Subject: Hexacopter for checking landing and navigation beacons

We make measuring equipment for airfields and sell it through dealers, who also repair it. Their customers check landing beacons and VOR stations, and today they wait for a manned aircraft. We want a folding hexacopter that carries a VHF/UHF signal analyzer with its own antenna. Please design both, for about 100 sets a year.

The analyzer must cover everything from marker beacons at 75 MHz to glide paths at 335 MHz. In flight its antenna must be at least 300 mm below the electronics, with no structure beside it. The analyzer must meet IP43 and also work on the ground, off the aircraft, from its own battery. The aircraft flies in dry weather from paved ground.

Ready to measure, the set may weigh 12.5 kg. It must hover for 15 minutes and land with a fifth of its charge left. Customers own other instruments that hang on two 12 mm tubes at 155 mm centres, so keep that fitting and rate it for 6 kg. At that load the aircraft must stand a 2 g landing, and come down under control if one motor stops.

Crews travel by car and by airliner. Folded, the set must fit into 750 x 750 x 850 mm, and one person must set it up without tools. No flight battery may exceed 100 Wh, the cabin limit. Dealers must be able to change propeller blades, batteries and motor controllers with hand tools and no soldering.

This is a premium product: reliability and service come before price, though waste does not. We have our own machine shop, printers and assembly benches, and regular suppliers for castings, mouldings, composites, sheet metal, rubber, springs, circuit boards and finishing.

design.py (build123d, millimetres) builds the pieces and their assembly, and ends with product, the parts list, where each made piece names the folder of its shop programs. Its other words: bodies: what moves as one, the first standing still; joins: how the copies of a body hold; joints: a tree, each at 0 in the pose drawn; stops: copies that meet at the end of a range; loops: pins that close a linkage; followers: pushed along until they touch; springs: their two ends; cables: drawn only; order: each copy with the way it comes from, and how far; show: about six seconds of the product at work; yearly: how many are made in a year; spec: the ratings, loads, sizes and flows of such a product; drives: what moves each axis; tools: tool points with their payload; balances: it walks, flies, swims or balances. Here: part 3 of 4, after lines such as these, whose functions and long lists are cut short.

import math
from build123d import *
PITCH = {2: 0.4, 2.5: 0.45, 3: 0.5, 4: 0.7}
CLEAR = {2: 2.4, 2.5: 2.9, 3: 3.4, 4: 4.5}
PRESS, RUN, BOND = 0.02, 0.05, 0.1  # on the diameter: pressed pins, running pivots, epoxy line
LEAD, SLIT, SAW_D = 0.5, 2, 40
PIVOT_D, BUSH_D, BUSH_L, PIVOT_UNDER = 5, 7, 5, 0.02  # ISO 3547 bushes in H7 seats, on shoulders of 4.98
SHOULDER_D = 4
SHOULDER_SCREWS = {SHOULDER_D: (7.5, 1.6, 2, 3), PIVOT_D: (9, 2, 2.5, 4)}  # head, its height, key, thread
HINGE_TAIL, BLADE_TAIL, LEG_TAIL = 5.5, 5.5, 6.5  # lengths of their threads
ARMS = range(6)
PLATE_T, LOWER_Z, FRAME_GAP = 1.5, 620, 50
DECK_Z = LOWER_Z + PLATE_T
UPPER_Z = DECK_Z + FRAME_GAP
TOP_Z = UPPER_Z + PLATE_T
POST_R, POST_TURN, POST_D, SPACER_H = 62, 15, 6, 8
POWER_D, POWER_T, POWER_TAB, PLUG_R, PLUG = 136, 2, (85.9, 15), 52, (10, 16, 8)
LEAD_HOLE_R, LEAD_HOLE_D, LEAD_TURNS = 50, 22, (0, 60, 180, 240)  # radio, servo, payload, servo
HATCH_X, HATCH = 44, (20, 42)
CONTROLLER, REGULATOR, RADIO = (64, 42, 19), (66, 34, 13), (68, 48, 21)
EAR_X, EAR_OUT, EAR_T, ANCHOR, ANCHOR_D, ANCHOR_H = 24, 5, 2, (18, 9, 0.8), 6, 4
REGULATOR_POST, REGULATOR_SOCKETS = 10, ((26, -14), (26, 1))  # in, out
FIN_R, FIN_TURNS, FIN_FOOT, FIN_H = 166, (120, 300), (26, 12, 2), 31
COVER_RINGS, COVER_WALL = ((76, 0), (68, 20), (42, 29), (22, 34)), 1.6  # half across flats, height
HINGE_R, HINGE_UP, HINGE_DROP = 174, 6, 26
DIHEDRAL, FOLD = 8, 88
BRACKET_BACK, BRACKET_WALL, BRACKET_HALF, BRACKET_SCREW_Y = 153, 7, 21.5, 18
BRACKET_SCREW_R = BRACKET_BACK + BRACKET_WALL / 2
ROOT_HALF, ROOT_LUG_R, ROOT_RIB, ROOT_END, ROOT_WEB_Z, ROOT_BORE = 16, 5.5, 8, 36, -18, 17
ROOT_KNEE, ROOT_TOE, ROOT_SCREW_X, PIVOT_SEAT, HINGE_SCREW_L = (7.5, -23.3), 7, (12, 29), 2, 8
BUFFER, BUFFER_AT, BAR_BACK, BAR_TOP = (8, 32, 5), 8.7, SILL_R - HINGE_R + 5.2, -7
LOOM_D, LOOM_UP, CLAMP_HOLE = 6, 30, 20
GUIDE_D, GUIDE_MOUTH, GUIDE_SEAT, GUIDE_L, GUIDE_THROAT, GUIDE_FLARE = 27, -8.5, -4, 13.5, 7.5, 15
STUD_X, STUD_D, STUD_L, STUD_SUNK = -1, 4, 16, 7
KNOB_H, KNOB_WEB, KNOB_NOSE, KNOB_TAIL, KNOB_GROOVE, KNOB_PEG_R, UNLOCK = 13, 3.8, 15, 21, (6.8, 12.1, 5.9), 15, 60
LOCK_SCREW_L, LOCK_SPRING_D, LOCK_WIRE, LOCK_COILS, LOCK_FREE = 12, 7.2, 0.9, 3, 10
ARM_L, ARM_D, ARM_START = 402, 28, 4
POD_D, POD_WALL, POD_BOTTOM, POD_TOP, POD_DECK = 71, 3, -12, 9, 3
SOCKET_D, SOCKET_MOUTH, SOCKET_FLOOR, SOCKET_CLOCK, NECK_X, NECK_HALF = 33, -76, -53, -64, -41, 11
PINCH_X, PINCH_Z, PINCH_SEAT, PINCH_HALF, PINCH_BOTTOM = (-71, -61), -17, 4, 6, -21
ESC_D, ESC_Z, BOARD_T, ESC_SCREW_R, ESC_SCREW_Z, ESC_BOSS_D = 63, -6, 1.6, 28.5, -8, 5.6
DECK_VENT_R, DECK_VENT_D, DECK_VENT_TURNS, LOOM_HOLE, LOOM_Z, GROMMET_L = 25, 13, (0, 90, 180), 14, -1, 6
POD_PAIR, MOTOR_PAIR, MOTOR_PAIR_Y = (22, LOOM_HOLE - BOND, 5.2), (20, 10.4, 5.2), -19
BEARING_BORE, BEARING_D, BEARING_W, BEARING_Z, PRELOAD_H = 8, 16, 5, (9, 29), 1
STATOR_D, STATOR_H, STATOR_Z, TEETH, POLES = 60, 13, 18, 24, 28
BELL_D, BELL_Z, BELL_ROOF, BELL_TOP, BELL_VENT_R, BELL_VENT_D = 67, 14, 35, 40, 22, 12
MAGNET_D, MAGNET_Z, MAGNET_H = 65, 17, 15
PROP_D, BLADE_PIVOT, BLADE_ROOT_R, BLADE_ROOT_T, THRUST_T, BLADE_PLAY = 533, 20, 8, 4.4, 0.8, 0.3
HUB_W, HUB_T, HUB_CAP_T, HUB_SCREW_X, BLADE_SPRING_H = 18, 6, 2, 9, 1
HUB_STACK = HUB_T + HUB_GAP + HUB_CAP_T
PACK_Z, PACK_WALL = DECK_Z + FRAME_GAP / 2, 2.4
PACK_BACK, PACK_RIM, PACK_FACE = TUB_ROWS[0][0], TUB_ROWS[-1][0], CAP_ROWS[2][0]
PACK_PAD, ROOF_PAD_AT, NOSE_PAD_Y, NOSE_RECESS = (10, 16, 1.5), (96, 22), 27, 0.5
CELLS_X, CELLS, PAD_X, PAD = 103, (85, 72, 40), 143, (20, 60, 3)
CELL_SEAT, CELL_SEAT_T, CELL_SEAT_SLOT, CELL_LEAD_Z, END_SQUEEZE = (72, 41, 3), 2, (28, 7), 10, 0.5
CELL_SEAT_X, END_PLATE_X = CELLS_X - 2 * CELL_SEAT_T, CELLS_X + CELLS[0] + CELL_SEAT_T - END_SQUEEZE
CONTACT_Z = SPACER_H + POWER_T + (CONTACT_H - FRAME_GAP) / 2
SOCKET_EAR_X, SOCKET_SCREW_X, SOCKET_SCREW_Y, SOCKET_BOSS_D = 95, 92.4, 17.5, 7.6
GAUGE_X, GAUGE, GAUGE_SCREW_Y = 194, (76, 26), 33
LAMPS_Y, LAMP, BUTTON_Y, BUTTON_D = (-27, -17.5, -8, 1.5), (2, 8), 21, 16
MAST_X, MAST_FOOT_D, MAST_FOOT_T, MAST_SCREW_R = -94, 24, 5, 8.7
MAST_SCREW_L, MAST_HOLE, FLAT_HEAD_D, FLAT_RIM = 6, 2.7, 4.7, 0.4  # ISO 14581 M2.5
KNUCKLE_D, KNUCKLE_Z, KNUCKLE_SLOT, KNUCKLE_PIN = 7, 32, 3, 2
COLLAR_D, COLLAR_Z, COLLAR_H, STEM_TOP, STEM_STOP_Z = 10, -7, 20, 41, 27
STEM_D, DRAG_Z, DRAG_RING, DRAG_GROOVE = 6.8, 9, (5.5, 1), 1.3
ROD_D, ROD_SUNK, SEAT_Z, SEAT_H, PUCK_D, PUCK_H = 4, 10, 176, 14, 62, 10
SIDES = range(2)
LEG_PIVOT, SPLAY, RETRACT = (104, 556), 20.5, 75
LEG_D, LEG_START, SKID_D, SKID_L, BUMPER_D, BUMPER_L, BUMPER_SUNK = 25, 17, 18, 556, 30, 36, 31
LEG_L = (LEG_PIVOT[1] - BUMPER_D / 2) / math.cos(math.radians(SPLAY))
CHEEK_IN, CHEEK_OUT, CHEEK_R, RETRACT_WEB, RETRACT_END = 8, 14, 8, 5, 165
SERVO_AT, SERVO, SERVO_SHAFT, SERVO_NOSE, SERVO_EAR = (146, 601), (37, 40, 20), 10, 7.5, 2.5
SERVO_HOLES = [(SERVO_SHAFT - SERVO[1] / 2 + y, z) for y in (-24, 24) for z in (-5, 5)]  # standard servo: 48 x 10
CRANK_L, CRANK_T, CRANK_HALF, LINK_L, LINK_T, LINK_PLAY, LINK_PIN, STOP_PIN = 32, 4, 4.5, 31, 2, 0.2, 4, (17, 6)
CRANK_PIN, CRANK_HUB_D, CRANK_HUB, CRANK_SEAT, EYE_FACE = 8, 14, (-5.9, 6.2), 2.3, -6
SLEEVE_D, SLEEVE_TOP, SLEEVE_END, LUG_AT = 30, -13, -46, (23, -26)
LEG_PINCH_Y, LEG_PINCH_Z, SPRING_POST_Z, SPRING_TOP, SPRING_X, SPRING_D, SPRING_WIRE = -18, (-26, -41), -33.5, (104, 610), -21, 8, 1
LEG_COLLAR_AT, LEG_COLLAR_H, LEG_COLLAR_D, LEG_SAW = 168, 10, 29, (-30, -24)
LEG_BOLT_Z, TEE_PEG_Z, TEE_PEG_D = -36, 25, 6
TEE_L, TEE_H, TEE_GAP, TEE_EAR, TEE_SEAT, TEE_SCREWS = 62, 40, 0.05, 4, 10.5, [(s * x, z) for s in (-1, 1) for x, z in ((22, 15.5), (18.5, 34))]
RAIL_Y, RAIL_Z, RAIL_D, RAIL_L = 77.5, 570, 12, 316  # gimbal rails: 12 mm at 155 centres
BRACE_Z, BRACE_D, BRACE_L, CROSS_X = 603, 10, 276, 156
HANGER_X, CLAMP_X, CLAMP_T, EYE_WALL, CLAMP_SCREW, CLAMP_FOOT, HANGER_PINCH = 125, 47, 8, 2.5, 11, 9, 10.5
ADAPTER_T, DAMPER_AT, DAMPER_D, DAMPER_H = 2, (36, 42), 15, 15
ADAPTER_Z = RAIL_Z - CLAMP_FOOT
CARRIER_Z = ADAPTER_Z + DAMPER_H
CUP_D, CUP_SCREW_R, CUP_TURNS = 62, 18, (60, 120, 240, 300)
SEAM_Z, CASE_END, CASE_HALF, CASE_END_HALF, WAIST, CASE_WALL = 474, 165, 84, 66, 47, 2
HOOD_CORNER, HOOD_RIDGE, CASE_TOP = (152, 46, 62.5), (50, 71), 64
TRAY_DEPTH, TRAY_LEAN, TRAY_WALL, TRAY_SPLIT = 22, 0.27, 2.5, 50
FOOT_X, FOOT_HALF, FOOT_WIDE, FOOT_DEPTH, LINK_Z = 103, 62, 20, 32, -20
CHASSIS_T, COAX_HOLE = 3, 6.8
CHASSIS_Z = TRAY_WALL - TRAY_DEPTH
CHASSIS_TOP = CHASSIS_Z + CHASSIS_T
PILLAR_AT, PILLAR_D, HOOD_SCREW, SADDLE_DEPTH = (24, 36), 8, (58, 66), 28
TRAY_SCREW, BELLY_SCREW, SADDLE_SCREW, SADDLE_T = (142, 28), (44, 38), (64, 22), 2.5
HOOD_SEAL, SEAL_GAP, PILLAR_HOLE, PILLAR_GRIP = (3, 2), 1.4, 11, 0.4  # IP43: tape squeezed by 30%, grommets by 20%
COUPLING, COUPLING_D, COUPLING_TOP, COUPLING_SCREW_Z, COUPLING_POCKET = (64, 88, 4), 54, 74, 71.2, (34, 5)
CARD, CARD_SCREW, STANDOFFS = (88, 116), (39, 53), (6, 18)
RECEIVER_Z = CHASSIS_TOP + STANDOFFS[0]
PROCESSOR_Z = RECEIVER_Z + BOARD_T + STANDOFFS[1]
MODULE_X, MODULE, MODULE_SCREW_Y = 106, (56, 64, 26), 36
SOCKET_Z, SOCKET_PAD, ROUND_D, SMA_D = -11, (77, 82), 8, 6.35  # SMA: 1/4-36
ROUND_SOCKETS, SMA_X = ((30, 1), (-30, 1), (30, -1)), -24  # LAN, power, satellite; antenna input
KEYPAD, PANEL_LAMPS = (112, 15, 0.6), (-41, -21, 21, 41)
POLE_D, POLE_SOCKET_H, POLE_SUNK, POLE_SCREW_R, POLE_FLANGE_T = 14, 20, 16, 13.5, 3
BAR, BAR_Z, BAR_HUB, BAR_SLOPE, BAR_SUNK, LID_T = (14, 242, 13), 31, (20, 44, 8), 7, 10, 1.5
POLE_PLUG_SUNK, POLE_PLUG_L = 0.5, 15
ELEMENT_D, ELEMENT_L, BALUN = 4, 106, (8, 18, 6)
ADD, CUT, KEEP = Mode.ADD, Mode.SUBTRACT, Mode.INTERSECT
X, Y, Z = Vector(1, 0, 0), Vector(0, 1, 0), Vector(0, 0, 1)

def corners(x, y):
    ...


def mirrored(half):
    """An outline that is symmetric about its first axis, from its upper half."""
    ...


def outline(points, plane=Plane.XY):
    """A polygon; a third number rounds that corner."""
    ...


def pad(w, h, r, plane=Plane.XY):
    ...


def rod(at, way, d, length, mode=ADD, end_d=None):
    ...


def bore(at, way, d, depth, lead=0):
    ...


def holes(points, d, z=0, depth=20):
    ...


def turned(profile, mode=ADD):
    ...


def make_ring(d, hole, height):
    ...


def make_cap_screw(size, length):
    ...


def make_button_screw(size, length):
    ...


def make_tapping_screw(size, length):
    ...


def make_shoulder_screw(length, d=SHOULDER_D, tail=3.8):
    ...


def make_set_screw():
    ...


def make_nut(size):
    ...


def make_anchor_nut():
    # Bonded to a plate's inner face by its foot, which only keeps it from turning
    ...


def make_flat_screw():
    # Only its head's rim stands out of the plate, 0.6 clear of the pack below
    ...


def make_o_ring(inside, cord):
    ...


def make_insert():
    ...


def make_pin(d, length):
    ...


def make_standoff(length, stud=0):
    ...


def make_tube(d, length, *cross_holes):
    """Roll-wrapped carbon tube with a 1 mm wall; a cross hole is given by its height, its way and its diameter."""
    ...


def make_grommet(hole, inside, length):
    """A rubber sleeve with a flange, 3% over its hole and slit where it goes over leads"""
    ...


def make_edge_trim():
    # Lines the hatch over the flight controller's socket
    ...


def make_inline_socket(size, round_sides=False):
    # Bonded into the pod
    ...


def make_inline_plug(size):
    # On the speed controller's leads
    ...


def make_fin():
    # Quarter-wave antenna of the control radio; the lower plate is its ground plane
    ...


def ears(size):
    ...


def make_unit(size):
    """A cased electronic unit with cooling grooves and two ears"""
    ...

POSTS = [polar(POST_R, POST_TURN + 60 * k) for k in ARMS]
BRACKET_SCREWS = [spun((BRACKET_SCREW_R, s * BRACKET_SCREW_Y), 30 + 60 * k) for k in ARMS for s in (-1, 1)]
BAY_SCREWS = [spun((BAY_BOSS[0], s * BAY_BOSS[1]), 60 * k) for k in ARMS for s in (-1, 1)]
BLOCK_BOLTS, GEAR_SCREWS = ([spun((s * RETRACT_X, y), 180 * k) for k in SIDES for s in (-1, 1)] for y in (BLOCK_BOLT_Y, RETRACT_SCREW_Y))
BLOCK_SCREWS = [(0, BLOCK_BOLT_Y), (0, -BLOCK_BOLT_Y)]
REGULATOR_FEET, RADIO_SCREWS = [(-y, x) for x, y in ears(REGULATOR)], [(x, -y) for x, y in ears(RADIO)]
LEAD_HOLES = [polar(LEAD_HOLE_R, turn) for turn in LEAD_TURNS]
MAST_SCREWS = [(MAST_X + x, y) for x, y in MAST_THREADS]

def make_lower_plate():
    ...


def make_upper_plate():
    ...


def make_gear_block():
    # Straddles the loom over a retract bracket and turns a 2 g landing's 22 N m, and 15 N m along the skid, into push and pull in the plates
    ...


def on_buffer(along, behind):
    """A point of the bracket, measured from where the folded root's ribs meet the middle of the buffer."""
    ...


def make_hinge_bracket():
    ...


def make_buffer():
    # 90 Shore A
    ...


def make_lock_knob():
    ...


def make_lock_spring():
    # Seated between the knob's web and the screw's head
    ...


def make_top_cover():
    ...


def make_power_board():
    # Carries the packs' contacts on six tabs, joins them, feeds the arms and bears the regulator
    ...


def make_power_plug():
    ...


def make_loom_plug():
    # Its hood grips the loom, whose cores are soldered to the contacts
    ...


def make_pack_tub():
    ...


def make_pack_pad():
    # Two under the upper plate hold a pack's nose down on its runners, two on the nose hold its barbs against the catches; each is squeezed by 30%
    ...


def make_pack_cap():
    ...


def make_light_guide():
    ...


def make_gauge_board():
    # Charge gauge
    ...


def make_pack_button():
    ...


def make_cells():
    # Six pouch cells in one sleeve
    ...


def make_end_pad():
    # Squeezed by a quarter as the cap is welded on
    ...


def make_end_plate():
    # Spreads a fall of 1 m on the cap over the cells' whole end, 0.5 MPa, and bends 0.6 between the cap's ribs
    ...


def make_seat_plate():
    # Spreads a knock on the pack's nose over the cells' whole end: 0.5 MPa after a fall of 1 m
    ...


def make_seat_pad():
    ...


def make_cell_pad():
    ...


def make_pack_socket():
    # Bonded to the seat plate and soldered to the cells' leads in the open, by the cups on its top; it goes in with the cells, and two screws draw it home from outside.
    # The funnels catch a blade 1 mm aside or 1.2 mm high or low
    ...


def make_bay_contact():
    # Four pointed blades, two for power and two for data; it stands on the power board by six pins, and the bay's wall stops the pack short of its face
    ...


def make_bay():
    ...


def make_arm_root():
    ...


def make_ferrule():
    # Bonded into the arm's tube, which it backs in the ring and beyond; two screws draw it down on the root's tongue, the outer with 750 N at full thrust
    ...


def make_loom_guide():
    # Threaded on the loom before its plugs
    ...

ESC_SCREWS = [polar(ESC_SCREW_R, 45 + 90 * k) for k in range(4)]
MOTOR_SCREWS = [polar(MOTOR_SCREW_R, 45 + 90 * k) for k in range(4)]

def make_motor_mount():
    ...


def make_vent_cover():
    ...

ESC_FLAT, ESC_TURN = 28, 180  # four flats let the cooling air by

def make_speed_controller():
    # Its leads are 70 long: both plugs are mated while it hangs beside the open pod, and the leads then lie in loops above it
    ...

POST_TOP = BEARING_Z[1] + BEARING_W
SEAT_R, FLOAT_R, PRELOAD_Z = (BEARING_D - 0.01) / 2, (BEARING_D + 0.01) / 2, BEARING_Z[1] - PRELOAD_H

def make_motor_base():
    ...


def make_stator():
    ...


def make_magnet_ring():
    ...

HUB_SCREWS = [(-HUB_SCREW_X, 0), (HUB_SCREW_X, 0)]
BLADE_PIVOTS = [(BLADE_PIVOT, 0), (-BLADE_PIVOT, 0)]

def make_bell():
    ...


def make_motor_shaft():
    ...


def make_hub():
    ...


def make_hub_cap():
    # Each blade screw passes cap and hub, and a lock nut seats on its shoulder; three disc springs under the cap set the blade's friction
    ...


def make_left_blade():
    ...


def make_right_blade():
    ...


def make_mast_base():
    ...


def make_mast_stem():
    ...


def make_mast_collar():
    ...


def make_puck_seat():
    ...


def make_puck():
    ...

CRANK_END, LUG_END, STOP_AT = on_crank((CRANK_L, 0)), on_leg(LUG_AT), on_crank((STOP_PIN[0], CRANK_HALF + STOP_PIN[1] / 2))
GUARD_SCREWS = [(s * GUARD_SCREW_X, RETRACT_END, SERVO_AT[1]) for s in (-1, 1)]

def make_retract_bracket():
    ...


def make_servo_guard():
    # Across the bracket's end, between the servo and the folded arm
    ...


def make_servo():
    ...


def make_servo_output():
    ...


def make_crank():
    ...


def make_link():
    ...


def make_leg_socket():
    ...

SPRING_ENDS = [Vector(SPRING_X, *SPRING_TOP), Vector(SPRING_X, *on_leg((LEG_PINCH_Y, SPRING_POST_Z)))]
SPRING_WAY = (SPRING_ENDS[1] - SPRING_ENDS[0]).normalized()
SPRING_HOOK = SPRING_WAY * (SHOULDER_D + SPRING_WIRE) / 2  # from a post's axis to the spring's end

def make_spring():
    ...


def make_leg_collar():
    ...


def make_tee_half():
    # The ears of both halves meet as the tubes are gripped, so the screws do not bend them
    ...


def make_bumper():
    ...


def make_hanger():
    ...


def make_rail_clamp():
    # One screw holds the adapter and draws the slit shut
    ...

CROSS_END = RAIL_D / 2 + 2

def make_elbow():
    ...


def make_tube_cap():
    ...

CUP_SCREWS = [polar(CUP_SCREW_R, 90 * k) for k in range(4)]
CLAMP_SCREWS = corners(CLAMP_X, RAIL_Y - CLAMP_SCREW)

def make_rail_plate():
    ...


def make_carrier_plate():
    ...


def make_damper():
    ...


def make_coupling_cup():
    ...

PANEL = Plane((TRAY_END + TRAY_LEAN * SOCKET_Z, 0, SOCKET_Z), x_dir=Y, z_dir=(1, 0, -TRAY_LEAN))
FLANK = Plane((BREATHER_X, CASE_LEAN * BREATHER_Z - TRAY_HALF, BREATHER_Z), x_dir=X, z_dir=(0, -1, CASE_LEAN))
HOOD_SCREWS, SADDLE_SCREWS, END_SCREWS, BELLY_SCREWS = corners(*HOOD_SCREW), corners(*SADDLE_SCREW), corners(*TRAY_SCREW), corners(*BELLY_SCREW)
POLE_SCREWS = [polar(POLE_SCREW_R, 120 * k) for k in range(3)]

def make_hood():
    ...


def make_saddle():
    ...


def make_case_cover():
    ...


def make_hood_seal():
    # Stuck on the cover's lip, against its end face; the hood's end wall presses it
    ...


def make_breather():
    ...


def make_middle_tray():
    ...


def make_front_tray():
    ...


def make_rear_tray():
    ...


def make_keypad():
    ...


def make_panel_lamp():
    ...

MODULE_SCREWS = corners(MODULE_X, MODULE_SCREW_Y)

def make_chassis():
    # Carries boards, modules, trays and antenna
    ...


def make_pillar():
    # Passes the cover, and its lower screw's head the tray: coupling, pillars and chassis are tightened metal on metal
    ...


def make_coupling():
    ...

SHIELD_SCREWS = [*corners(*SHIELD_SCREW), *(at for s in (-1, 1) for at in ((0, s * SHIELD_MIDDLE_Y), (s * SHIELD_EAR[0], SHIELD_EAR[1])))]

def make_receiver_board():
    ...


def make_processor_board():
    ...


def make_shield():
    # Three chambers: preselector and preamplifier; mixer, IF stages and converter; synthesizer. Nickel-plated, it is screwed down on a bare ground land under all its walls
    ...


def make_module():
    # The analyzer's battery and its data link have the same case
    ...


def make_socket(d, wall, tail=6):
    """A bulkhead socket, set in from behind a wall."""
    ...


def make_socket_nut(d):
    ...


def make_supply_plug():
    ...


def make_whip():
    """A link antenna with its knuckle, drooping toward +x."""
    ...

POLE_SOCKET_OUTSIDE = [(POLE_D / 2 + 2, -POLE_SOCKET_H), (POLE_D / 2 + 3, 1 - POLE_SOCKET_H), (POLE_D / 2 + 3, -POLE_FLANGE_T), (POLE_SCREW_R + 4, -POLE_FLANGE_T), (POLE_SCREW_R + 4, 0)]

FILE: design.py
POLE_SOCKET_INSIDE = [(POLE_D / 2 + 0.55, -POLE_SOCKET_H), (POLE_D / 2 + 0.05, LEAD - POLE_SOCKET_H), (POLE_D / 2 + 0.05, POLE_SUNK - POLE_SOCKET_H), (6, POLE_SUNK - POLE_SOCKET_H), (6, 0)]
POLE_TOP = SEAM_Z - TRAY_DEPTH - POLE_SOCKET_H + POLE_SUNK
POLE_FOOT = BAR_Z + BAR[2] + BAR_HUB[2] - BAR_SUNK


def make_pole_socket():
    with BuildPart() as part:
        turned(POLE_SOCKET_OUTSIDE + POLE_SOCKET_INSIDE[::-1])
        holes(POLE_SCREWS, CLEAR[3], -POLE_FLANGE_T)
        bore((0, 0, POLE_SUNK / 2 - POLE_SOCKET_H), -X, 3, POLE_D)
    return part.part


def make_pole_plug():
    # Bonded into the pole's top; it mates as the pole is pushed home
    with BuildPart() as part:
        rod((0, 0, 0), -Z, POLE_D - 2 - BOND, 5)
        rod((0, 0, 0), -Z, 7, POLE_PLUG_L)
        bore((0, 0, 0), -Z, SMA_D + 0.15, 4, LEAD)
    return part.part


ELEMENT_Z = LID_T + 3


def make_antenna_bar():
    width, length, height = BAR
    with BuildPart() as part:
        extrude(pad(width, length, 1.5), height)
        extrude(pad(*BAR_HUB[:2], 8, Plane.XY.offset(height - 3)), BAR_HUB[2] + 3)
        for s in (-1, 1):  # the hub's ends slope
            end, top = BAR_HUB[1] / 2, height + BAR_HUB[2]
            extrude(outline([(s * end, top), (s * end, top - BAR_SLOPE), (s * (end - BAR_SLOPE), top)], Plane.YZ), BAR_HUB[0], both=True, mode=CUT)
        bore((0, 0, height + BAR_HUB[2]), -Z, POLE_D + 0.2, BAR_SUNK, LEAD)
        # Lid rebate, channel of the elements and room of the balun
        extrude(pad(width - 3.6, length - 3.6, 2.2), LID_T, mode=CUT)
        extrude(pad(ELEMENT_D + 0.3, length - 8, 2.1), ELEMENT_Z + ELEMENT_D / 2, mode=CUT)
        extrude(pad(BALUN[0] + 0.6, BALUN[1] + 1, 2.2), LID_T + BALUN[2] + 0.2, mode=CUT)
        holes([(0, 0)], 5)
    return part.part


def make_antenna_lid():
    with BuildPart() as part:
        extrude(pad(BAR[0] - 3.8, BAR[1] - 3.8, 2.2), LID_T)
    return part.part


def make_element():
    with BuildPart() as part:
        rod((0, 0, 0), Z, ELEMENT_D, ELEMENT_L)
    return part.part


def make_balun():
    with BuildPart() as part:
        extrude(pad(*BALUN[:2], 2), BALUN[2])
    return part.part


# Places

def facing(at, way, x_dir=None):
    return Plane(at, x_dir=x_dir, z_dir=way).location


def each(frames, *places):
    return [frame * place for frame in frames for place in places]


def upright(points, z):
    return [Pos(x, y, z) for x, y in points]


def hanging(points, z):
    return [Pos(x, y, z) * Rot(180, 0, 0) for x, y in points]


def lever(start, end, x):
    return facing((x, *start), X, (0, end[0] - start[0], end[1] - start[1]))


STATIONS = [Rot(0, 0, 30 + 60 * k) for k in ARMS]
HINGES = each(STATIONS, Pos(HINGE_R, 0, DECK_Z + HINGE_UP))
BRACKETS = each(HINGES, Pos(0, 0, -HINGE_UP))
PLUGS = each(STATIONS, Pos(PLUG_R, 0, DECK_Z + SPACER_H + POWER_T))
FINS = [Rot(0, 0, turn) * Pos(FIN_R, 0, LOWER_Z) * Rot(180, 0, 0) for turn in FIN_TURNS]
ROOTS = each(HINGES, Rot(0, -DIHEDRAL, 0) * Pos(0, 0, HINGE_DROP))
PODS = each(ROOTS, Pos(ARM_L, 0, 0))
ROTORS = each(PODS, Rot(0, 0, 90))
POD_PLUG_X, MOTOR_PLUG_Z = SOCKET_FLOOR + GROMMET_L + 1, POD_TOP - POD_DECK - MOTOR_PAIR[2] / 2
POD_PLUGS = each(PODS, Pos(POD_PLUG_X, 0, LOOM_Z))
MOTOR_PLUGS = each(PODS, Pos(MOTOR_PAIR[0] / 2, MOTOR_PAIR_Y, MOTOR_PLUG_Z) * Rot(0, 0, 180))
BLADE_Z = BELL_TOP + HUB_T + THRUST_T + BLADE_ROOT_T / 2
HUB_TOP = BELL_TOP + HUB_STACK
BLADES = each(ROTORS, *(Rot(0, 0, turn) * Pos(BLADE_PIVOT, 0, BLADE_Z) for turn in (0, 180)))
KNOBS = each(STATIONS, Pos(BRACKET_SCREW_R, 0, TOP_Z))
PACKS = [Rot(0, 0, 60 * k) * Pos(0, 0, PACK_Z) for k in ARMS]
GAUGES = each(PACKS, facing((GAUGE_X, 0, 0), X, Y))
POWER_Z = DECK_Z + SPACER_H
POWER_TOP = POWER_Z + POWER_T
REGULATOR_Z = POWER_TOP + REGULATOR_POST
KNUCKLE = Pos(MAST_X, 0, TOP_Z + KNUCKLE_Z)
GEARS = [Rot(0, 0, 180 * k) for k in SIDES]
LEGS = each(GEARS, Pos(0, *LEG_PIVOT) * Rot(SPLAY, 0, 0))
TEES = each(LEGS, Pos(0, 0, -LEG_L))
CRANKS = each(GEARS, lever(SERVO_AT, CRANK_END, 0))
LINKS = each(GEARS, lever(CRANK_END, LUG_END, 0))
LEG_COLLARS = each(LEGS, Pos(0, 0, -LEG_COLLAR_AT - LEG_COLLAR_H))
HANGERS = [facing((x - math.copysign(CLAMP_T / 2, y), y, RAIL_Z), X * math.copysign(1, y), Y * math.copysign(1, y)) for x, y in corners(HANGER_X, RAIL_Y)]
CLAMPS = [facing((x - math.copysign(CLAMP_T / 2, y), y, RAIL_Z), X * math.copysign(1, y), Y * math.copysign(1, y)) for x, y in corners(CLAMP_X, RAIL_Y)]
ELBOWS = [facing((x, y, RAIL_Z), X * math.copysign(1, x), Z * -math.copysign(1, x * y)) for x, y in corners(CROSS_X, RAIL_Y)]
CASE = Pos(0, 0, SEAM_Z)
ROUNDS = [CASE * facing((x, s * SOCKET_PAD[1], SOCKET_Z), Y * s, Z) for x, s in ROUND_SOCKETS]
INPUT = CASE * facing((SMA_X, -SOCKET_PAD[1], SOCKET_Z), -Y, Z)
WHIPS = [CASE * facing((-FOOT_X, s * FOOT_HALF, LINK_Z), Y * s, -Z) for s in (-1, 1)]
PAD_WALL = SOCKET_PAD[1] - SOCKET_PAD[0]
BELLY = CASE * facing((0, 0, -TRAY_DEPTH), -Z, X)
LEG_TUBE_L, ARM_TUBE_L = LEG_L - LEG_START - TEE_SEAT, ARM_L + SOCKET_FLOOR - ARM_START
LOOM_BORE = LOOM_D - 0.1  # grips the loom

if __name__ == "__main__":
    m3 = {length: make_button_screw(3, length) for length in (5, 6, 8, 10, 14, 18, 20, 30)}

    m25 = {length: make_cap_screw(2.5, length) for length in (6, 8, 10, 12)}
    m4 = {length: make_button_screw(4, length) for length in (8, 10)}
    bush = make_ring(BUSH_D + PRESS, PIVOT_D + 0.02, BUSH_L)
    (seat_x, seat_z), (face_x, face_z) = on_buffer(0, BUFFER[2]), on_buffer(0, 0)
    arm_tube = make_tube(ARM_D, ARM_TUBE_L, *((x - ARM_START, X, 3.1) for x in ROOT_SCREW_X), (ARM_L + SOCKET_CLOCK - ARM_START, -X, 3.1))
    leg_tube = make_tube(LEG_D, LEG_TUBE_L, *(hole for s in (-1, 1) for hole in ((TEE_PEG_Z - TEE_SEAT, Y * s, TEE_PEG_D + 0.05), (LEG_L + LEG_BOLT_Z - TEE_SEAT, X * s, 3.1))))

    def placed(piece, places):
        return [place * piece for place in places]

    assembly = Compound(children=[
        Pos(0, 0, LOWER_Z) * make_lower_plate(),  # Lower plate-1
        Pos(0, 0, UPPER_Z) * make_upper_plate(),  # Upper plate-1
        *placed(make_hinge_bracket(), BRACKETS),  # Hinge bracket
        *placed(m3[8], hanging(BRACKET_SCREWS, LOWER_Z) + upright(BRACKET_SCREWS, TOP_Z)),  # Bracket screw
        *placed(make_shoulder_screw(HINGE_SCREW_L, PIVOT_D, HINGE_TAIL), each(HINGES, *(facing((0, s * (ROOT_HALF - PIVOT_SEAT + HINGE_SCREW_L), 0), Y * s) for s in (-1, 1)))),  # Hinge screw
        *placed(make_buffer(), each(BRACKETS, facing((seat_x, 0, seat_z), (face_x - seat_x, 0, face_z - seat_z), (face_z - seat_z, 0, seat_x - face_x)))),  # Buffer
        *placed(make_grommet(CLAMP_HOLE, LOOM_BORE, BRACKET_WALL), each(STATIONS, facing((BRACKET_BACK, 0, DECK_Z + LOOM_UP), -X))),  # Loom relief
        *placed(make_lock_knob(), KNOBS),  # Lock knob
        *placed(make_lock_spring(), each(KNOBS, Pos(0, 0, KNOB_WEB))),  # Lock spring
        *placed(make_shoulder_screw(LOCK_SCREW_L), each(KNOBS, Pos(0, 0, LOCK_SCREW_L - PLATE_T))),  # Lock screw
        *placed(make_ring(POST_D, 3.2, SPACER_H), upright(POSTS, DECK_Z)),  # Spacer
        Pos(0, 0, POWER_Z) * make_power_board(),  # Power board-1
        *placed(make_power_plug(), PLUGS),  # Power plug
        *placed(make_loom_plug(), PLUGS),  # Loom plug
        *placed(make_standoff(UPPER_Z - POWER_TOP), upright(POSTS, POWER_TOP)),  # Frame post
        *placed(m3[18], hanging(POSTS, LOWER_Z)),  # Post screw
        *placed(m3[8], upright(POSTS[1::2], TOP_Z)),  # Plate screw
        *placed(make_anchor_nut(), hanging(ears(CONTROLLER), UPPER_Z) + upright(RADIO_SCREWS, DECK_Z)),  # Anchor nut
        *placed(make_grommet(LEAD_HOLE_D, LEAD_HOLE_D - 3, 3), hanging(LEAD_HOLES, LOWER_Z)),  # Lead grommet
        Pos(HATCH_X, 0, TOP_Z) * make_edge_trim(),  # Hatch trim-1
        Pos(0, 0, TOP_Z) * make_unit(CONTROLLER),  # Flight controller-1
        *placed(make_standoff(REGULATOR_POST), upright(REGULATOR_FEET, POWER_TOP)),  # Regulator post
        Pos(0, 0, REGULATOR_Z) * Rot(0, 0, 90) * make_unit(REGULATOR),  # Regulator-1
        *placed(m3[6], hanging(REGULATOR_FEET, POWER_Z) + upright(REGULATOR_FEET, REGULATOR_Z + EAR_T)),  # Regulator screw
        Pos(0, 0, LOWER_Z) * Rot(180, 0, 0) * make_unit(RADIO),  # Radio-1
        *placed(make_fin(), FINS),  # Radio antenna
        *placed(m3[8], upright(ears(CONTROLLER), TOP_Z + EAR_T) + hanging(RADIO_SCREWS, LOWER_Z - EAR_T)),  # Unit screw
        Pos(0, 0, TOP_Z) * make_top_cover(),  # Top cover-1
        *placed(m3[10], upright(POSTS[::2], TOP_Z + COVER_WALL)),  # Cover screw
        *placed(make_bay(), each(PACKS, Pos(0, 0, -FRAME_GAP / 2))),  # Bay
        *placed(make_tapping_screw(2.9, 9.5), hanging(BAY_SCREWS, LOWER_Z)),  # Bay screw
        *placed(make_bay_contact(), each(PACKS, Pos(PACK_BACK, 0, CONTACT_Z))),  # Bay contact
        *placed(make_pack_tub(), PACKS),  # Pack tub
        *placed(make_pack_socket(), each(PACKS, Pos(PACK_BACK, 0, CONTACT_Z))),  # Pack socket
        *placed(m25[6], each(PACKS, *(facing((SOCKET_SCREW_X, s * SOCKET_SCREW_Y, CONTACT_Z), -X) for s in (-1, 1)))),  # Pack screw
        *placed(make_pack_pad(), each(PACKS, *hanging(mirrored([ROOF_PAD_AT]), FRAME_GAP / 2)) + each(PACKS, *(facing((PACK_BACK + NOSE_RECESS, s * NOSE_PAD_Y, 0), -X, Y) for s in (-1, 1)))),  # Pack pad
        *placed(make_seat_plate(), each(PACKS, facing((CELL_SEAT_X, 0, 0), X, Y))),  # Seat plate
        *placed(make_seat_pad(), each(PACKS, facing((CELL_SEAT_X + CELL_SEAT_T, 0, 0), X, Y))),  # Seat pad
        *placed(make_cells(), each(PACKS, Pos(CELLS_X, 0, 0))),  # Cells
        *placed(make_cell_pad(), each(PACKS, *(Rot(turn, 0, 0) * Pos(PAD_X, 0, CELLS[2] / 2) for turn in (0, 180)))),  # Cell pad
        *placed(make_end_pad(), each(PACKS, facing((CELLS_X + CELLS[0], 0, 0), X, Y))),  # End pad
        *placed(make_end_plate(), each(PACKS, facing((END_PLATE_X, 0, 0), X, Y))),  # End plate
        *placed(make_pack_cap(), PACKS),  # Pack cap
        *placed(make_light_guide(), PACKS),  # Light guide
        *placed(make_gauge_board(), GAUGES),  # Gauge board
        *placed(make_pack_button(), each(GAUGES, Pos(BUTTON_Y, 0, BOARD_T))),  # Pack button
        *placed(make_tapping_screw(2.2, 6.5), each(GAUGES, *hanging([(-GAUGE_SCREW_Y, 0), (GAUGE_SCREW_Y, 0)], 0))),  # Gauge screw
        *placed(make_arm_root(), ROOTS),  # Arm root
        *placed(bush, each(HINGES, *(facing((0, s * BRACKET_HALF, 0), Y * -s) for s in (-1, 1)))),  # Arm bush
        *placed(make_loom_guide(), each(ROOTS, facing((GUIDE_MOUTH, 0, 0), X))),  # Loom guide
        *placed(make_pin(STUD_D, STUD_L), each(ROOTS, Pos(STUD_X, 0, ROOT_HALF - STUD_SUNK))),  # Lock stud
        *placed(arm_tube, each(ROOTS, facing((ARM_START, 0, 0), X, -Z))),  # Arm tube
        *placed(make_ferrule(), each(ROOTS, facing((ARM_START, 0, 0), X, -Z))),  # Ferrule
        *placed(m3[8], each(ROOTS, *hanging([(x, 0) for x in ROOT_SCREW_X], ROOT_WEB_Z))),  # Root screw
        *placed(make_motor_mount(), PODS),  # Motor mount
        *placed(make_grommet(LOOM_HOLE, LOOM_BORE, GROMMET_L), each(PODS, facing((SOCKET_FLOOR, 0, LOOM_Z), -X))),  # Loom grommet
        *placed(make_inline_socket(POD_PAIR, True), POD_PLUGS),  # Pod socket
        *placed(make_inline_plug(POD_PAIR), POD_PLUGS),  # Pod plug
        *placed(make_inline_socket(MOTOR_PAIR), MOTOR_PLUGS),  # Motor socket
        *placed(make_inline_plug(MOTOR_PAIR), MOTOR_PLUGS),  # Motor plug
        *placed(m25[10], each(PODS, *(facing((x, PINCH_SEAT, PINCH_Z), Y) for x in PINCH_X))),  # Mount screw
        *placed(make_set_screw(), each(PODS, Pos(SOCKET_CLOCK, 0, SOCKET_D / 2))),  # Mount set screw
        *placed(make_speed_controller(), each(PODS, Pos(0, 0, ESC_Z) * Rot(0, 0, ESC_TURN))),  # Speed controller
        *placed(make_vent_cover(), PODS),  # Vent cover
        *placed(make_cap_screw(2, 8), each(PODS, *hanging(ESC_SCREWS, ESC_SCREW_Z))),  # Vent screw
        *placed(make_motor_base(), PODS),  # Motor base
        *placed(m3[8], each(PODS, *hanging(MOTOR_SCREWS, POD_TOP - POD_DECK))),  # Motor screw
        *placed(make_stator(), each(PODS, Pos(0, 0, STATOR_Z))),  # Stator
        *placed(make_ring(BEARING_D, 11, BEARING_W), each(PODS, *(Pos(0, 0, z) for z in BEARING_Z))),  # Outer ring
        *placed(make_ring(10.6, BEARING_BORE, BEARING_W), each(PODS, *(Pos(0, 0, z) for z in BEARING_Z))),  # Inner ring
        *placed(make_ring(15.7, 12.6, PRELOAD_H), each(PODS, Pos(0, 0, PRELOAD_Z))),  # Preload washer
        *placed(make_bell(), ROTORS),  # Bell
        *placed(make_magnet_ring(), each(ROTORS, Pos(0, 0, MAGNET_Z))),  # Magnet ring
        *placed(make_motor_shaft(), ROTORS),  # Motor shaft
        *placed(make_ring(10.4, BEARING_BORE + 0.1, BELL_ROOF - POST_TOP), each(ROTORS, Pos(0, 0, POST_TOP))),  # Shim
        *placed(make_ring(10.4, BEARING_BORE + 0.1, BEARING_Z[1] - BEARING_Z[0] - BEARING_W), each(ROTORS, Pos(0, 0, BEARING_Z[0] + BEARING_W))),  # Bearing spacer
        *placed(make_ring(10, 4.3, 0.8), each(ROTORS, Pos(0, 0, BEARING_Z[0] - 0.8))),  # Retainer
        *placed(m4[8], each(ROTORS, *hanging([(0, 0)], BEARING_Z[0] - 0.8))),  # Retainer screw
        *placed(make_hub(), each(ROTORS, Pos(0, 0, BELL_TOP))),  # Hub
        *placed(make_hub_cap(), each(ROTORS, Pos(0, 0, HUB_TOP - HUB_CAP_T))),  # Hub cap
        *placed(m3[20], each(ROTORS, *upright(HUB_SCREWS, HUB_TOP))),  # Hub screw
        *placed(make_left_blade(), [b for k, b in enumerate(BLADES) if k // 2 % 2]),  # Left blade
        *placed(make_right_blade(), [b for k, b in enumerate(BLADES) if not k // 2 % 2]),  # Right blade
        *placed(make_ring(9, 4.3, THRUST_T), each(BLADES, Pos(0, 0, -BLADE_ROOT_T / 2 - THRUST_T), Pos(0, 0, BLADE_ROOT_T / 2))),  # Thrust washer
        *placed(make_ring(8, 4.2, BLADE_SPRING_H), each(BLADES, Pos(0, 0, BLADE_ROOT_T / 2 + THRUST_T))),  # Blade spring
        *placed(make_shoulder_screw(HUB_STACK, tail=BLADE_TAIL), each(BLADES, Pos(0, 0, HUB_TOP - BLADE_Z))),  # Blade screw
        *placed(make_ring(7, 3.2, 0.5), each(ROTORS, *hanging(BLADE_PIVOTS, BELL_TOP))),  # Blade washer
        *placed(make_nut(3), each(ROTORS, *hanging(BLADE_PIVOTS, BELL_TOP - 0.5))),  # Blade nut
        Pos(MAST_X, 0, TOP_Z) * make_mast_base(),  # Mast base-1
        *placed(make_flat_screw(), hanging(MAST_SCREWS, UPPER_Z)),  # Mast screw
        KNUCKLE * facing((0, -3, 0), Y) * make_pin(KNUCKLE_PIN, 6),  # Mast pin-1
        KNUCKLE * make_mast_stem(),  # Mast stem-1
        KNUCKLE * Pos(0, 0, DRAG_Z) * make_o_ring(*DRAG_RING),  # Drag ring-1
        KNUCKLE * Pos(0, 0, COLLAR_Z) * make_mast_collar(),  # Mast collar-1
        KNUCKLE * facing((0, -STEM_D / 2, STEM_STOP_Z), -Y) * make_cap_screw(2, 5),  # Collar stop-1
        KNUCKLE * Pos(0, 0, STEM_TOP - ROD_SUNK) * make_tube(ROD_D, SEAT_Z - STEM_TOP + 2 * ROD_SUNK),  # Mast rod-1
        KNUCKLE * Pos(0, 0, SEAT_Z) * make_puck_seat(),  # Puck seat-1
        KNUCKLE * Pos(0, 0, SEAT_Z + SEAT_H) * make_puck(),  # Satellite puck-1
        *placed(make_retract_bracket(), GEARS),  # Retract bracket
        *placed(m3[8], upright(GEAR_SCREWS, DECK_Z)),  # Retract screw
        *placed(make_gear_block(), each(GEARS, Pos(0, 0, DECK_Z))),  # Gear block
        *placed(m3[8], upright(BLOCK_SCREWS, TOP_Z)),  # Block screw
        *placed(make_cap_screw(3, 60), upright(BLOCK_BOLTS, TOP_Z)),  # Block bolt
        *placed(make_servo(), each(GEARS, Pos(CHEEK_OUT, *SERVO_AT))),  # Servo
        *placed(m3[8], each(GEARS, *(facing((CHEEK_OUT + SERVO_EAR, SERVO_AT[0] + y, SERVO_AT[1] + z), X) for y, z in SERVO_HOLES))),  # Servo screw
        *placed(make_servo_guard(), each(GEARS, facing((0, RETRACT_END, SERVO_AT[1]), Y, X))),  # Servo guard
        *placed(m3[6], each(GEARS, *(facing((x, y + PLATE_T, z), Y) for x, y, z in GUARD_SCREWS))),  # Guard screw
        *placed(make_servo_output(), CRANKS),  # Servo output
        *placed(make_crank(), CRANKS),  # Crank
        *placed(make_pin(CRANK_PIN, 16), each(CRANKS, Pos(0, 0, -CHEEK_OUT))),  # Crank pin
        *placed(make_pin(STOP_PIN[1], 16), each(GEARS, facing((CHEEK_OUT, *STOP_AT), -X))),  # Stop pin
        *placed(make_link(), each(LINKS, Pos(0, 0, CRANK_T / 2 + LINK_PLAY), Pos(0, 0, -CRANK_T / 2 - LINK_PLAY - LINK_T))),  # Link
        *placed(make_pin(LINK_PIN, 10), each(LINKS, Pos(0, 0, -5), Pos(LINK_L, 0, -5))),  # Link pin
        *placed(make_shoulder_screw(2 * CHEEK_OUT, PIVOT_D, LEG_TAIL), each(LEGS, facing((-CHEEK_OUT, 0, 0), -X))),  # Leg pin
        *placed(make_nut(4), each(LEGS, facing((CHEEK_OUT, 0, 0), X))),  # Leg nut
        *placed(make_leg_socket(), LEGS),  # Leg socket
        *placed(bush, each(LEGS, *(facing((s * (CHEEK_IN - 0.1), 0, 0), X * -s) for s in (-1, 1)))),  # Leg bush
        *placed(m25[10], each(LEGS, *(facing((PINCH_SEAT, LEG_PINCH_Y, z), X) for z in LEG_PINCH_Z))),  # Socket screw
        *placed(make_shoulder_screw(12), each(GEARS, facing((-CHEEK_OUT - 12, *SPRING_TOP), -X))),  # Upper spring post
        *placed(make_shoulder_screw(20), each(LEGS, facing((-PINCH_HALF - 20, LEG_PINCH_Y, SPRING_POST_Z), -X))),  # Lower spring post
        *placed(make_spring(), each(GEARS, facing(SPRING_ENDS[0] - SPRING_HOOK, SPRING_WAY, X.cross(SPRING_WAY)))),  # Spring
        *placed(leg_tube, each(TEES, Pos(0, 0, TEE_SEAT))),  # Leg tube
        *placed(m3[30], each(LEGS, facing((SLEEVE_D / 2, 0, LEG_BOLT_Z), X))),  # Leg bolt
        *placed(make_leg_collar(), LEG_COLLARS),  # Leg collar
        *placed(m25[10], each(LEG_COLLARS, facing((PINCH_SEAT, LEG_PINCH_Y, LEG_COLLAR_H / 2), X))),  # Collar screw
        *placed(make_tee_half(), each(TEES, Rot(0, 0, 0), Rot(0, 0, 180))),  # Tee half
        *placed(m25[12], each(TEES, *(facing((x, TEE_GAP + TEE_EAR, z), Y) for x, z in TEE_SCREWS))),  # Tee screw
        *placed(make_nut(2.5), each(TEES, *(facing((x, -TEE_GAP - TEE_EAR, z), -Y, Z) for x, z in TEE_SCREWS))),  # Tee nut
        *placed(make_tube(SKID_D, SKID_L, (SKID_L / 2, X, 3.1), (SKID_L / 2, -X, 3.1)), each(TEES, facing((-SKID_L / 2, 0, 0), X, Y))),  # Skid
        *placed(make_bumper(), each(TEES, *(facing((s * (SKID_L / 2 - BUMPER_SUNK), 0, 0), X * s) for s in (-1, 1)))),  # Bumper
        *placed(make_hanger(), HANGERS),  # Hanger
        *placed(m3[8], upright(corners(HANGER_X, RAIL_Y), DECK_Z)),  # Hanger screw
        *placed(m25[8], each(HANGERS, facing((PINCH_SEAT, -HANGER_PINCH, CLAMP_T / 2), X))),  # Rail screw
        *placed(make_tube(RAIL_D, RAIL_L), each(GEARS, facing((-RAIL_L / 2, RAIL_Y, RAIL_Z), X))),  # Rail
        *placed(make_tube(BRACE_D, BRACE_L), each(GEARS, facing((-BRACE_L / 2, RAIL_Y, BRACE_Z), X))),  # Brace
        *placed(make_tube_cap(), [facing((x, y, BRACE_Z), X * math.copysign(1, x)) for x, y in corners(BRACE_L / 2, RAIL_Y)]),  # Brace cap
        *placed(make_elbow(), ELBOWS),  # Elbow
        *placed(make_tube(BRACE_D, 2 * (RAIL_Y - CROSS_END)), each(GEARS, facing((CROSS_X, CROSS_END - RAIL_Y, RAIL_Z), Y))),  # Cross tube
        *placed(make_rail_clamp(), CLAMPS),  # Rail clamp
        *placed(m3[18], hanging(CLAMP_SCREWS, ADAPTER_Z - ADAPTER_T)),  # Clamp screw
        Pos(0, 0, ADAPTER_Z - ADAPTER_T) * make_rail_plate(),  # Rail plate-1
        *placed(make_damper(), upright(corners(*DAMPER_AT), ADAPTER_Z)),  # Damper
        Pos(0, 0, CARRIER_Z) * make_carrier_plate(),  # Carrier plate-1
        *placed(m3[6], hanging(corners(*DAMPER_AT), ADAPTER_Z - ADAPTER_T) + upright(corners(*DAMPER_AT) + CUP_SCREWS, CARRIER_Z + ADAPTER_T)),  # Adapter screw
        CASE * make_coupling_cup(),  # Coupling cup-1
        *placed(m3[10], [CASE * Rot(0, 0, turn) * facing((CUP_D / 2, 0, COUPLING_SCREW_Z), X) for turn in CUP_TURNS]),  # Coupling screw
        CASE * make_coupling(),  # Coupling-1
        CASE * make_case_cover(),  # Case cover-1
        *placed(make_hood_seal(), each(GEARS, CASE)),  # Hood seal
        *placed(make_grommet(PILLAR_HOLE, PILLAR_D - PILLAR_GRIP, CASE_WALL), hanging(corners(*PILLAR_AT), SEAM_Z + CASE_TOP - CASE_WALL)),  # Pillar grommet
        CASE * FLANK.location * make_breather(),  # Breather-1
        *placed(make_hood(), each(GEARS, CASE)),  # Hood
        *placed(make_insert(), hanging(HOOD_SCREWS, SEAM_Z + CHASSIS_TOP)),  # Hood insert
        *placed(m3[14], hanging(HOOD_SCREWS, SEAM_Z - SADDLE_DEPTH + 2)),  # Hood screw
        *placed(make_saddle(), each(GEARS, CASE)),  # Saddle
        *placed(m3[8], hanging(SADDLE_SCREWS, SEAM_Z - TRAY_DEPTH - SADDLE_T)),  # Saddle screw
        CASE * make_middle_tray(),  # Middle tray-1
        CASE * make_front_tray(),  # Front tray-1
        CASE * Rot(0, 0, 180) * make_rear_tray(),  # Rear tray-1
        *placed(m3[6], hanging(END_SCREWS, SEAM_Z - TRAY_DEPTH)),  # Tray screw
        *placed(make_cap_screw(3, 6), hanging(BELLY_SCREWS, SEAM_Z - TRAY_DEPTH)),  # Belly screw
        CASE * PANEL.location * make_keypad(),  # Keypad-1
        *placed(make_panel_lamp(), [CASE * PANEL.location * Pos(y, 1, 0) for y in PANEL_LAMPS]),  # Panel lamp
        CASE * Pos(0, 0, CHASSIS_Z) * make_chassis(),  # Chassis-1
        BELLY * make_socket(SMA_D, CHASSIS_T + TRAY_WALL, 4),  # Dipole socket-1
        *placed(make_pillar(), upright(corners(*PILLAR_AT), SEAM_Z + CHASSIS_TOP)),  # Pillar
        *placed(m4[10], hanging(corners(*PILLAR_AT), SEAM_Z + CHASSIS_Z) + upright(corners(*PILLAR_AT), SEAM_Z + CASE_TOP + 2)),  # Pillar screw
        *placed(make_standoff(STANDOFFS[0], 3), upright(corners(*CARD_SCREW), SEAM_Z + CHASSIS_TOP)),  # Short standoff
        CASE * Pos(0, 0, RECEIVER_Z) * make_receiver_board(),  # Receiver board-1
        CASE * Pos(0, 0, RECEIVER_Z + BOARD_T) * make_shield(),  # Shield-1
        *placed(m25[8], hanging(SHIELD_SCREWS, SEAM_Z + RECEIVER_Z)),  # Shield screw
        *placed(make_standoff(STANDOFFS[1], 6), upright(corners(*CARD_SCREW), SEAM_Z + RECEIVER_Z + BOARD_T)),  # Long standoff
        CASE * Pos(0, 0, PROCESSOR_Z) * make_processor_board(),  # Processor board-1
        *placed(m3[6], upright(corners(*CARD_SCREW), SEAM_Z + PROCESSOR_Z + BOARD_T)),  # Board screw
        CASE * Pos(MODULE_X, 0, CHASSIS_TOP) * make_module(),  # Analyzer battery-1
        CASE * Pos(-MODULE_X, 0, CHASSIS_TOP) * make_module(),  # Link module-1
        *placed(m3[5], upright(MODULE_SCREWS, SEAM_Z + CHASSIS_TOP + 2)),  # Module screw
        ROUNDS[0] * make_socket(ROUND_D, PAD_WALL),  # LAN socket-1
        ROUNDS[1] * make_socket(ROUND_D, PAD_WALL),  # Round socket-1

        ROUNDS[2] * make_socket(ROUND_D, PAD_WALL),  # Satellite socket-1
        *placed(make_socket_nut(ROUND_D), ROUNDS),  # Round nut
        ROUNDS[1] * make_supply_plug(),  # Supply plug-1
        INPUT * make_socket(SMA_D, PAD_WALL),  # Input socket-1
        *placed(make_socket(SMA_D, TRAY_WALL), WHIPS),  # Link socket
        *placed(make_socket_nut(SMA_D), [INPUT, *WHIPS, BELLY]),  # SMA nut
        *placed(make_whip(), WHIPS),  # Link antenna
        CASE * Pos(0, 0, -TRAY_DEPTH) * make_pole_socket(),  # Pole socket-1
        *placed(m3[10], hanging(POLE_SCREWS, SEAM_Z - TRAY_DEPTH - POLE_FLANGE_T)),  # Flange screw
        facing((0, 0, POLE_TOP), -Z, -X) * make_tube(POLE_D, POLE_TOP - POLE_FOOT, (POLE_SUNK / 2, X, 3.1)),  # Antenna pole-1
        Pos(0, 0, POLE_TOP - POLE_PLUG_SUNK) * make_pole_plug(),  # Dipole plug-1
        facing((-POLE_D / 2 - 3, 0, POLE_TOP - POLE_SUNK / 2), -X) * m3[5],  # Pole screw-1
        Pos(0, 0, BAR_Z) * make_antenna_bar(),  # Antenna bar-1
        *placed(make_element(), each(GEARS, facing((0, BALUN[1] / 2, BAR_Z + ELEMENT_Z), Y))),  # Element
        Pos(0, 0, BAR_Z + LID_T + 0.2) * make_balun(),  # Balun-1
        Pos(0, 0, BAR_Z) * make_antenna_lid(),  # Antenna lid-1
    ])


# The product

def copies(name, k=0, per=1):
    """The k-th set of per copies of a piece."""
    return [f"{name}-{k * per + i + 1}" for i in range(per)]


def one(name, k=0):
    return f"{name}-{k + 1}"


def spot(frame, *point):
    return [round(v, 3) for v in (frame * Pos(*point)).position]


def aim(frame, way):
    return [round(v, 5) for v in (frame * Pos(Vector(way).normalized())).position - frame.position]


def put(names, way=None, travel=30, frame=Location()):
    step = {"put": [names] if isinstance(names, str) else names}
    return step if way is None else {**step, "from": aim(frame, way), "travel": travel}


def group(name, *steps):
    return {"group": name, "steps": list(steps)}


def plug_in(name, frame, nose, rise):
    """A plug comes along z of its frame and is then pushed home against x."""
    return {"put": [name], "path": [[round(v * length, 3) for v in aim(frame, way)] for way, length in ((X, nose + 0.5), (Z, rise))]}


def via(body, frame, *points):
    """Points of a cable, each with its direction."""
    return [[body, spot(frame, *point), aim(frame, way)] for point, way in points]


def cable(d, *runs, finish="black rubber"):
    return {"d": d, "finish": finish, "through": [point for run in runs for point in run]}


def made(name, material, finish):
    return {name: {"folder": name.lower().replace(" ", "_"), "material": material, "finish": finish}}


def bought(name, what, finish=None, **facts):
    return {name: {"bought": what, **({"finish": finish} if finish else {}), **facts}}


def thread(d, start, end, male=False, pitch=None):
    return {"male": male, "d": d, "pitch": pitch or PITCH[d], "from": list(start), "to": list(end)}


def shoulder_screw(name, length, d=SHOULDER_D, tail=3.8):
    size = SHOULDER_SCREWS[d][3]
    return bought(name, f"low-head shoulder screw {d} x {length:g} M{size} with locking patch", BLACK_STEEL, material="alloy steel 42CrMo4", threads=[thread(size, (0, 0, -length), (0, 0, -length - tail), True)])


def standoff(name, length, stud=0):
    threads = [thread(3, (0, 0, length), (0, 0, length - min(length - 1, 9))), thread(3, (0, 0, 0), (0, 0, -stud if stud else 9), bool(stud))]
    return bought(name, f"hexagon standoff M3 x {length}", BLACK, material=ALU, threads=threads)


def carbon_tube(name, d, length):
    return bought(name, f"roll-wrapped carbon fibre tube {d} x {d - 2}, cut to {length:.0f}", CARBON, material="carbon fibre", grams=round(math.pi * (d - 1) * length * 1.55e-3, 1))


def unit(name, what, grams, **facts):
    return bought(name, what, "dark grey paint", material=ALU, grams=grams, **facts)


def socket(name, what, d, pitch, grams, finish, end=8):
    return bought(name, what, finish, material="brass C360", grams=grams, threads=[thread(d, (0, 0, end), (0, 0, -2), True, pitch)])


ALU, NYLON, SHELL = "aluminium 6061-T6", "PA6-GF30", "PC-ABS"
BLACK, RED, CARBON, DARK, BLACK_STEEL = "#202022 anodised aluminium", "#d52b30 anodised aluminium", "#353537 plastic", "#2a2a2c plastic", "blackened steel"
BLUE, GREY, SOOT = "#1d4c6e paint", "#dededa paint", "#202022 paint"
SMA_PITCH, ROUND_PITCH = 0.706, 1
SERVO_NAME = "metal-gear retract servo 6 V 2.5 N m, 300:1, 25 T spline, 150 degrees, with potentiometer output"
MOTOR_NAME = "frameless outrunner motor 6013, 130 rpm/V, 44.4 V, 13 A lasting and 20 A peak"
KEYPAD_NAME = "membrane keypad with power key and four green lamps"
SCREWS = {
    "ISO7380 M3x5": ["Module screw", "Pole screw"],
    "ISO7380 M3x6": ["Regulator screw", "Guard screw", "Adapter screw", "Tray screw", "Board screw"],
    "ISO7380 M3x8": ["Bracket screw", "Plate screw", "Unit screw", "Root screw", "Motor screw", "Retract screw", "Servo screw", "Hanger screw", "Block screw", "Saddle screw"],
    "ISO7380 M3x10": ["Cover screw", "Coupling screw", "Flange screw"],
    "ISO7380 M3x14": ["Hood screw"],
    "ISO7380 M3x18": ["Post screw", "Clamp screw"],
    "ISO7380 M3x20": ["Hub screw"],
    "ISO7380 M3x30": ["Leg bolt"],
    "ISO7380 M4x8": ["Retainer screw"],
    "ISO7380 M4x10": ["Pillar screw"],
    "ISO4762 M2x5": ["Collar stop"],
    "ISO4762 M2x8": ["Vent screw"],
    "ISO4762 M2.5x6": ["Pack screw"],
    "ISO4762 M2.5x8": ["Rail screw", "Shield screw"],
    "ISO4762 M2.5x10": ["Mount screw", "Socket screw", "Collar screw"],
    "ISO4762 M2.5x12": ["Tee screw"],
    "ISO4762 M3x6": ["Belly screw"],
    "ISO4762 M3x60": ["Block bolt"],
    "ISO4026 M3x4": ["Mount set screw"],
    "ISO10511 M2.5": ["Tee nut"],
    "ISO10511 M3": ["Blade nut"],
    "ISO10511 M4": ["Leg nut"],
    "ISO7089 M3": ["Blade washer"],
    "TAPPING 2.9x9.5": ["Bay screw"],
    "TAPPING 2.2x6.5": ["Gauge screw"],
}
PIECES = [
    *(made(n, "aluminium 7075-T6", "#353537 anodised aluminium") for n in ("Lower plate", "Upper plate", "Servo guard")),
    *(made(n, ALU, BLACK) for n in ("Hinge bracket", "Arm root", "Hub", "Hub cap", "Mast base", "Mast stem", "Mast collar", "Puck seat", "Retract bracket", "Gear block", "Crank", "Leg socket", "Leg collar",
                                    "Hanger", "Rail clamp", "Rail plate", "Carrier plate", "Coupling cup", "Coupling", "Pole socket")),
    *(made(n, ALU, RED) for n in ("Motor mount", "Motor base", "Bell")),
    *(made(n, ALU, "aluminium") for n in ("Ferrule", "Chassis", "Pillar")),
    made("Shield", ALU, "nickel"),
    *(made(n, NYLON, DARK) for n in ("Left blade", "Right blade", "Tee half")),
    *(made(n, SHELL + " V0", DARK) for n in ("Bay", "Pack tub", "Pack cap", "Loom guide")),
    *(made(n, "FR4", "black plastic") for n in ("Power board", "Speed controller")),
    *(made(n, "FR4", "green plastic") for n in ("Gauge board", "Receiver board", "Processor board")),
    *(made(n, "ASA", GREY) for n in ("Case cover", "Middle tray", "Front tray", "Rear tray")),
    *(made(n, "ASA", BLUE) for n in ("Hood", "Saddle")),
    *(made(n, "ASA", SOOT) for n in ("Top cover", "Elbow")),
    *(made(n, "ASA", DARK) for n in ("Antenna bar", "Antenna lid")),
    made("Lock knob", NYLON, "#e0353a plastic"),
    made("Vent cover", NYLON, "#b02026 plastic"),
    made("Light guide", "PC", "clear"),
    made("Seat plate", "PC V0", DARK),
    made("End plate", "phenolic laminate", DARK),
    *(made(n, "foam", "black foam") for n in ("Cell pad", "End pad", "Seat pad", "Pack pad")),
    *(made(n, "rubber EPDM", "black rubber") for n in ("Bumper", "Buffer")),
    made("Motor shaft", "stainless steel 303", "stainless steel"),
    made("Link", "stainless steel 304", BLACK_STEEL),
    made("Spring", "spring steel", BLACK_STEEL),
    made("Lock spring", "stainless steel 304", "stainless steel"),
    made("Element", "brass C360", "brass"),
    *(bought(n, size, "stainless steel" if n in ("Mount screw", "Vent screw", "Servo screw", "Guard screw") else BLACK_STEEL) for size, names in SCREWS.items() for n in names),
    bought("Lock stud", "ISO2338 4x16"), bought("Link pin", "ISO2338 4x10"),
    bought("Stop pin", "ISO2338 6x16"), bought("Crank pin", "ISO2338 8x16"), bought("Mast pin", "ISO2338 2x6"),
    bought("Blade spring", "three disc springs DIN 2093 C 8 x 4.2 x 0.2 in series, 1.35 free, 32 N at 1", BLACK_STEEL, material="spring steel", grams=0.2),
    bought("Preload washer", "wave spring washer for 688 bearings, 12.6 x 15.7, 0.25 thick, 1.45 free, 20 N at 1", "steel", material="spring steel", grams=0.1),
    bought("Thrust washer", "NYLON M4"), bought("Retainer", "washer 4.3 x 10 x 0.8", "steel", material="spring steel"), bought("Drag ring", "ORING 5.5x1"),
    bought("Anchor nut", "adhesive-bonded anchor nut M3", "stainless steel", material="stainless steel 304", threads=[thread(3, (0, 0, 0), (0, 0, ANCHOR_H))]),
    bought("Mast screw", "countersunk screw ISO 14581 M2.5 x 6 with locking patch", BLACK_STEEL, material="bolt steel 23MnB4", threads=[thread(2.5, (0, 0, -1.1), (0, 0, FLAT_RIM - MAST_SCREW_L), True)]),
    bought("Hood insert", "INSERT M3x4"), bought("Outer ring", "BEARING 688"), bought("Inner ring", "BEARING 688"),
    bought("Shim", "shim ring 8 x 10.4 x 1", "steel", material="spring steel"),
    bought("Bearing spacer", "ground spacer sleeve 8 x 10.4 x 15", "stainless steel", material="stainless steel 303"),
    bought("Spacer", "spacer sleeve 6 x 3.2 x 8", BLACK, material=ALU),
    *(bought(n, "PTFE-lined bronze bush 5 x 7 x 5", "brass", material="phosphor bronze") for n in ("Arm bush", "Leg bush")),
    shoulder_screw("Lock screw", LOCK_SCREW_L), shoulder_screw("Upper spring post", 12), shoulder_screw("Lower spring post", 20), shoulder_screw("Blade screw", HUB_STACK, tail=BLADE_TAIL),
    shoulder_screw("Hinge screw", HINGE_SCREW_L, PIVOT_D, HINGE_TAIL), shoulder_screw("Leg pin", 2 * CHEEK_OUT, PIVOT_D, LEG_TAIL),
    standoff("Frame post", UPPER_Z - POWER_TOP), standoff("Regulator post", REGULATOR_POST), standoff("Short standoff", STANDOFFS[0], 3), standoff("Long standoff", STANDOFFS[1], 6),
    carbon_tube("Arm tube", ARM_D, ARM_TUBE_L), carbon_tube("Leg tube", LEG_D, LEG_TUBE_L), carbon_tube("Skid", SKID_D, SKID_L),
    carbon_tube("Rail", RAIL_D, RAIL_L), carbon_tube("Brace", BRACE_D, BRACE_L), carbon_tube("Cross tube", BRACE_D, 2 * (RAIL_Y - CROSS_END)),
    carbon_tube("Mast rod", ROD_D, SEAT_Z - STEM_TOP + 2 * ROD_SUNK), carbon_tube("Antenna pole", POLE_D, POLE_TOP - POLE_FOOT),
    bought("Stator", MOTOR_NAME, "copper", material="copper", grams=150),
    bought("Magnet ring", MOTOR_NAME, "steel", material="mild steel S235", grams=50),
    bought("Cells", "lithium polymer cell block 6S 22.2 V 4500 mAh with 60 A fuse, switched protection, balancer and thermistor", "aluminium", grams=500),
    bought("Pack socket", "four-blade battery socket 60 A with solder cups and two threaded inserts", "black plastic", material="PBT-GF30", grams=5,
           threads=[thread(2.5, *((x - PACK_BACK, s * SOCKET_SCREW_Y, 0) for x in (SOCKET_EAR_X, CELL_SEAT_X))) for s in (-1, 1)]),
    bought("Bay contact", "four-blade right-angle board plug for batteries, 60 A", "black plastic", material="PBT-GF30", grams=7),
    bought("Pack button", "tactile switch 6 x 6 with round cap 16", DARK, material="ABS", grams=1),
    bought("Power plug", "keyed right-angle board plug XT60 with two signal pins, 60 A", "black plastic", material="PA6", grams=7),
    bought("Loom plug", "keyed cable plug XT60 with two signal pins, 60 A", "black plastic", material="PA6", grams=6),
    *(bought(f"Pod {half}", f"keyed inline {half} XT30 with two signal pins, 30 A", "black plastic", material="PA6", grams=1.5) for half in ("socket", "plug")),
    *(bought(f"Motor {half}", f"keyed three-pole inline {half} MR30, 30 A", "black plastic", material="PA6", grams=1.5) for half in ("socket", "plug")),
    unit("Flight controller", "flight controller 9 V 5 W with damped inertial unit and barometer", 66),
    unit("Regulator", "power module 44.4 V to 18 V 3 A, 9 V 2 A and 6 V 5 A, starts on one pack, fused, with plugged leads", 45),
    unit("Radio", "control and telemetry radio 2.4 GHz 9 V 6 W with two antenna sockets", 70),
    bought("Radio antenna", "self-adhesive blade antenna 2.4 GHz with coaxial lead", DARK, material="ABS", grams=4),
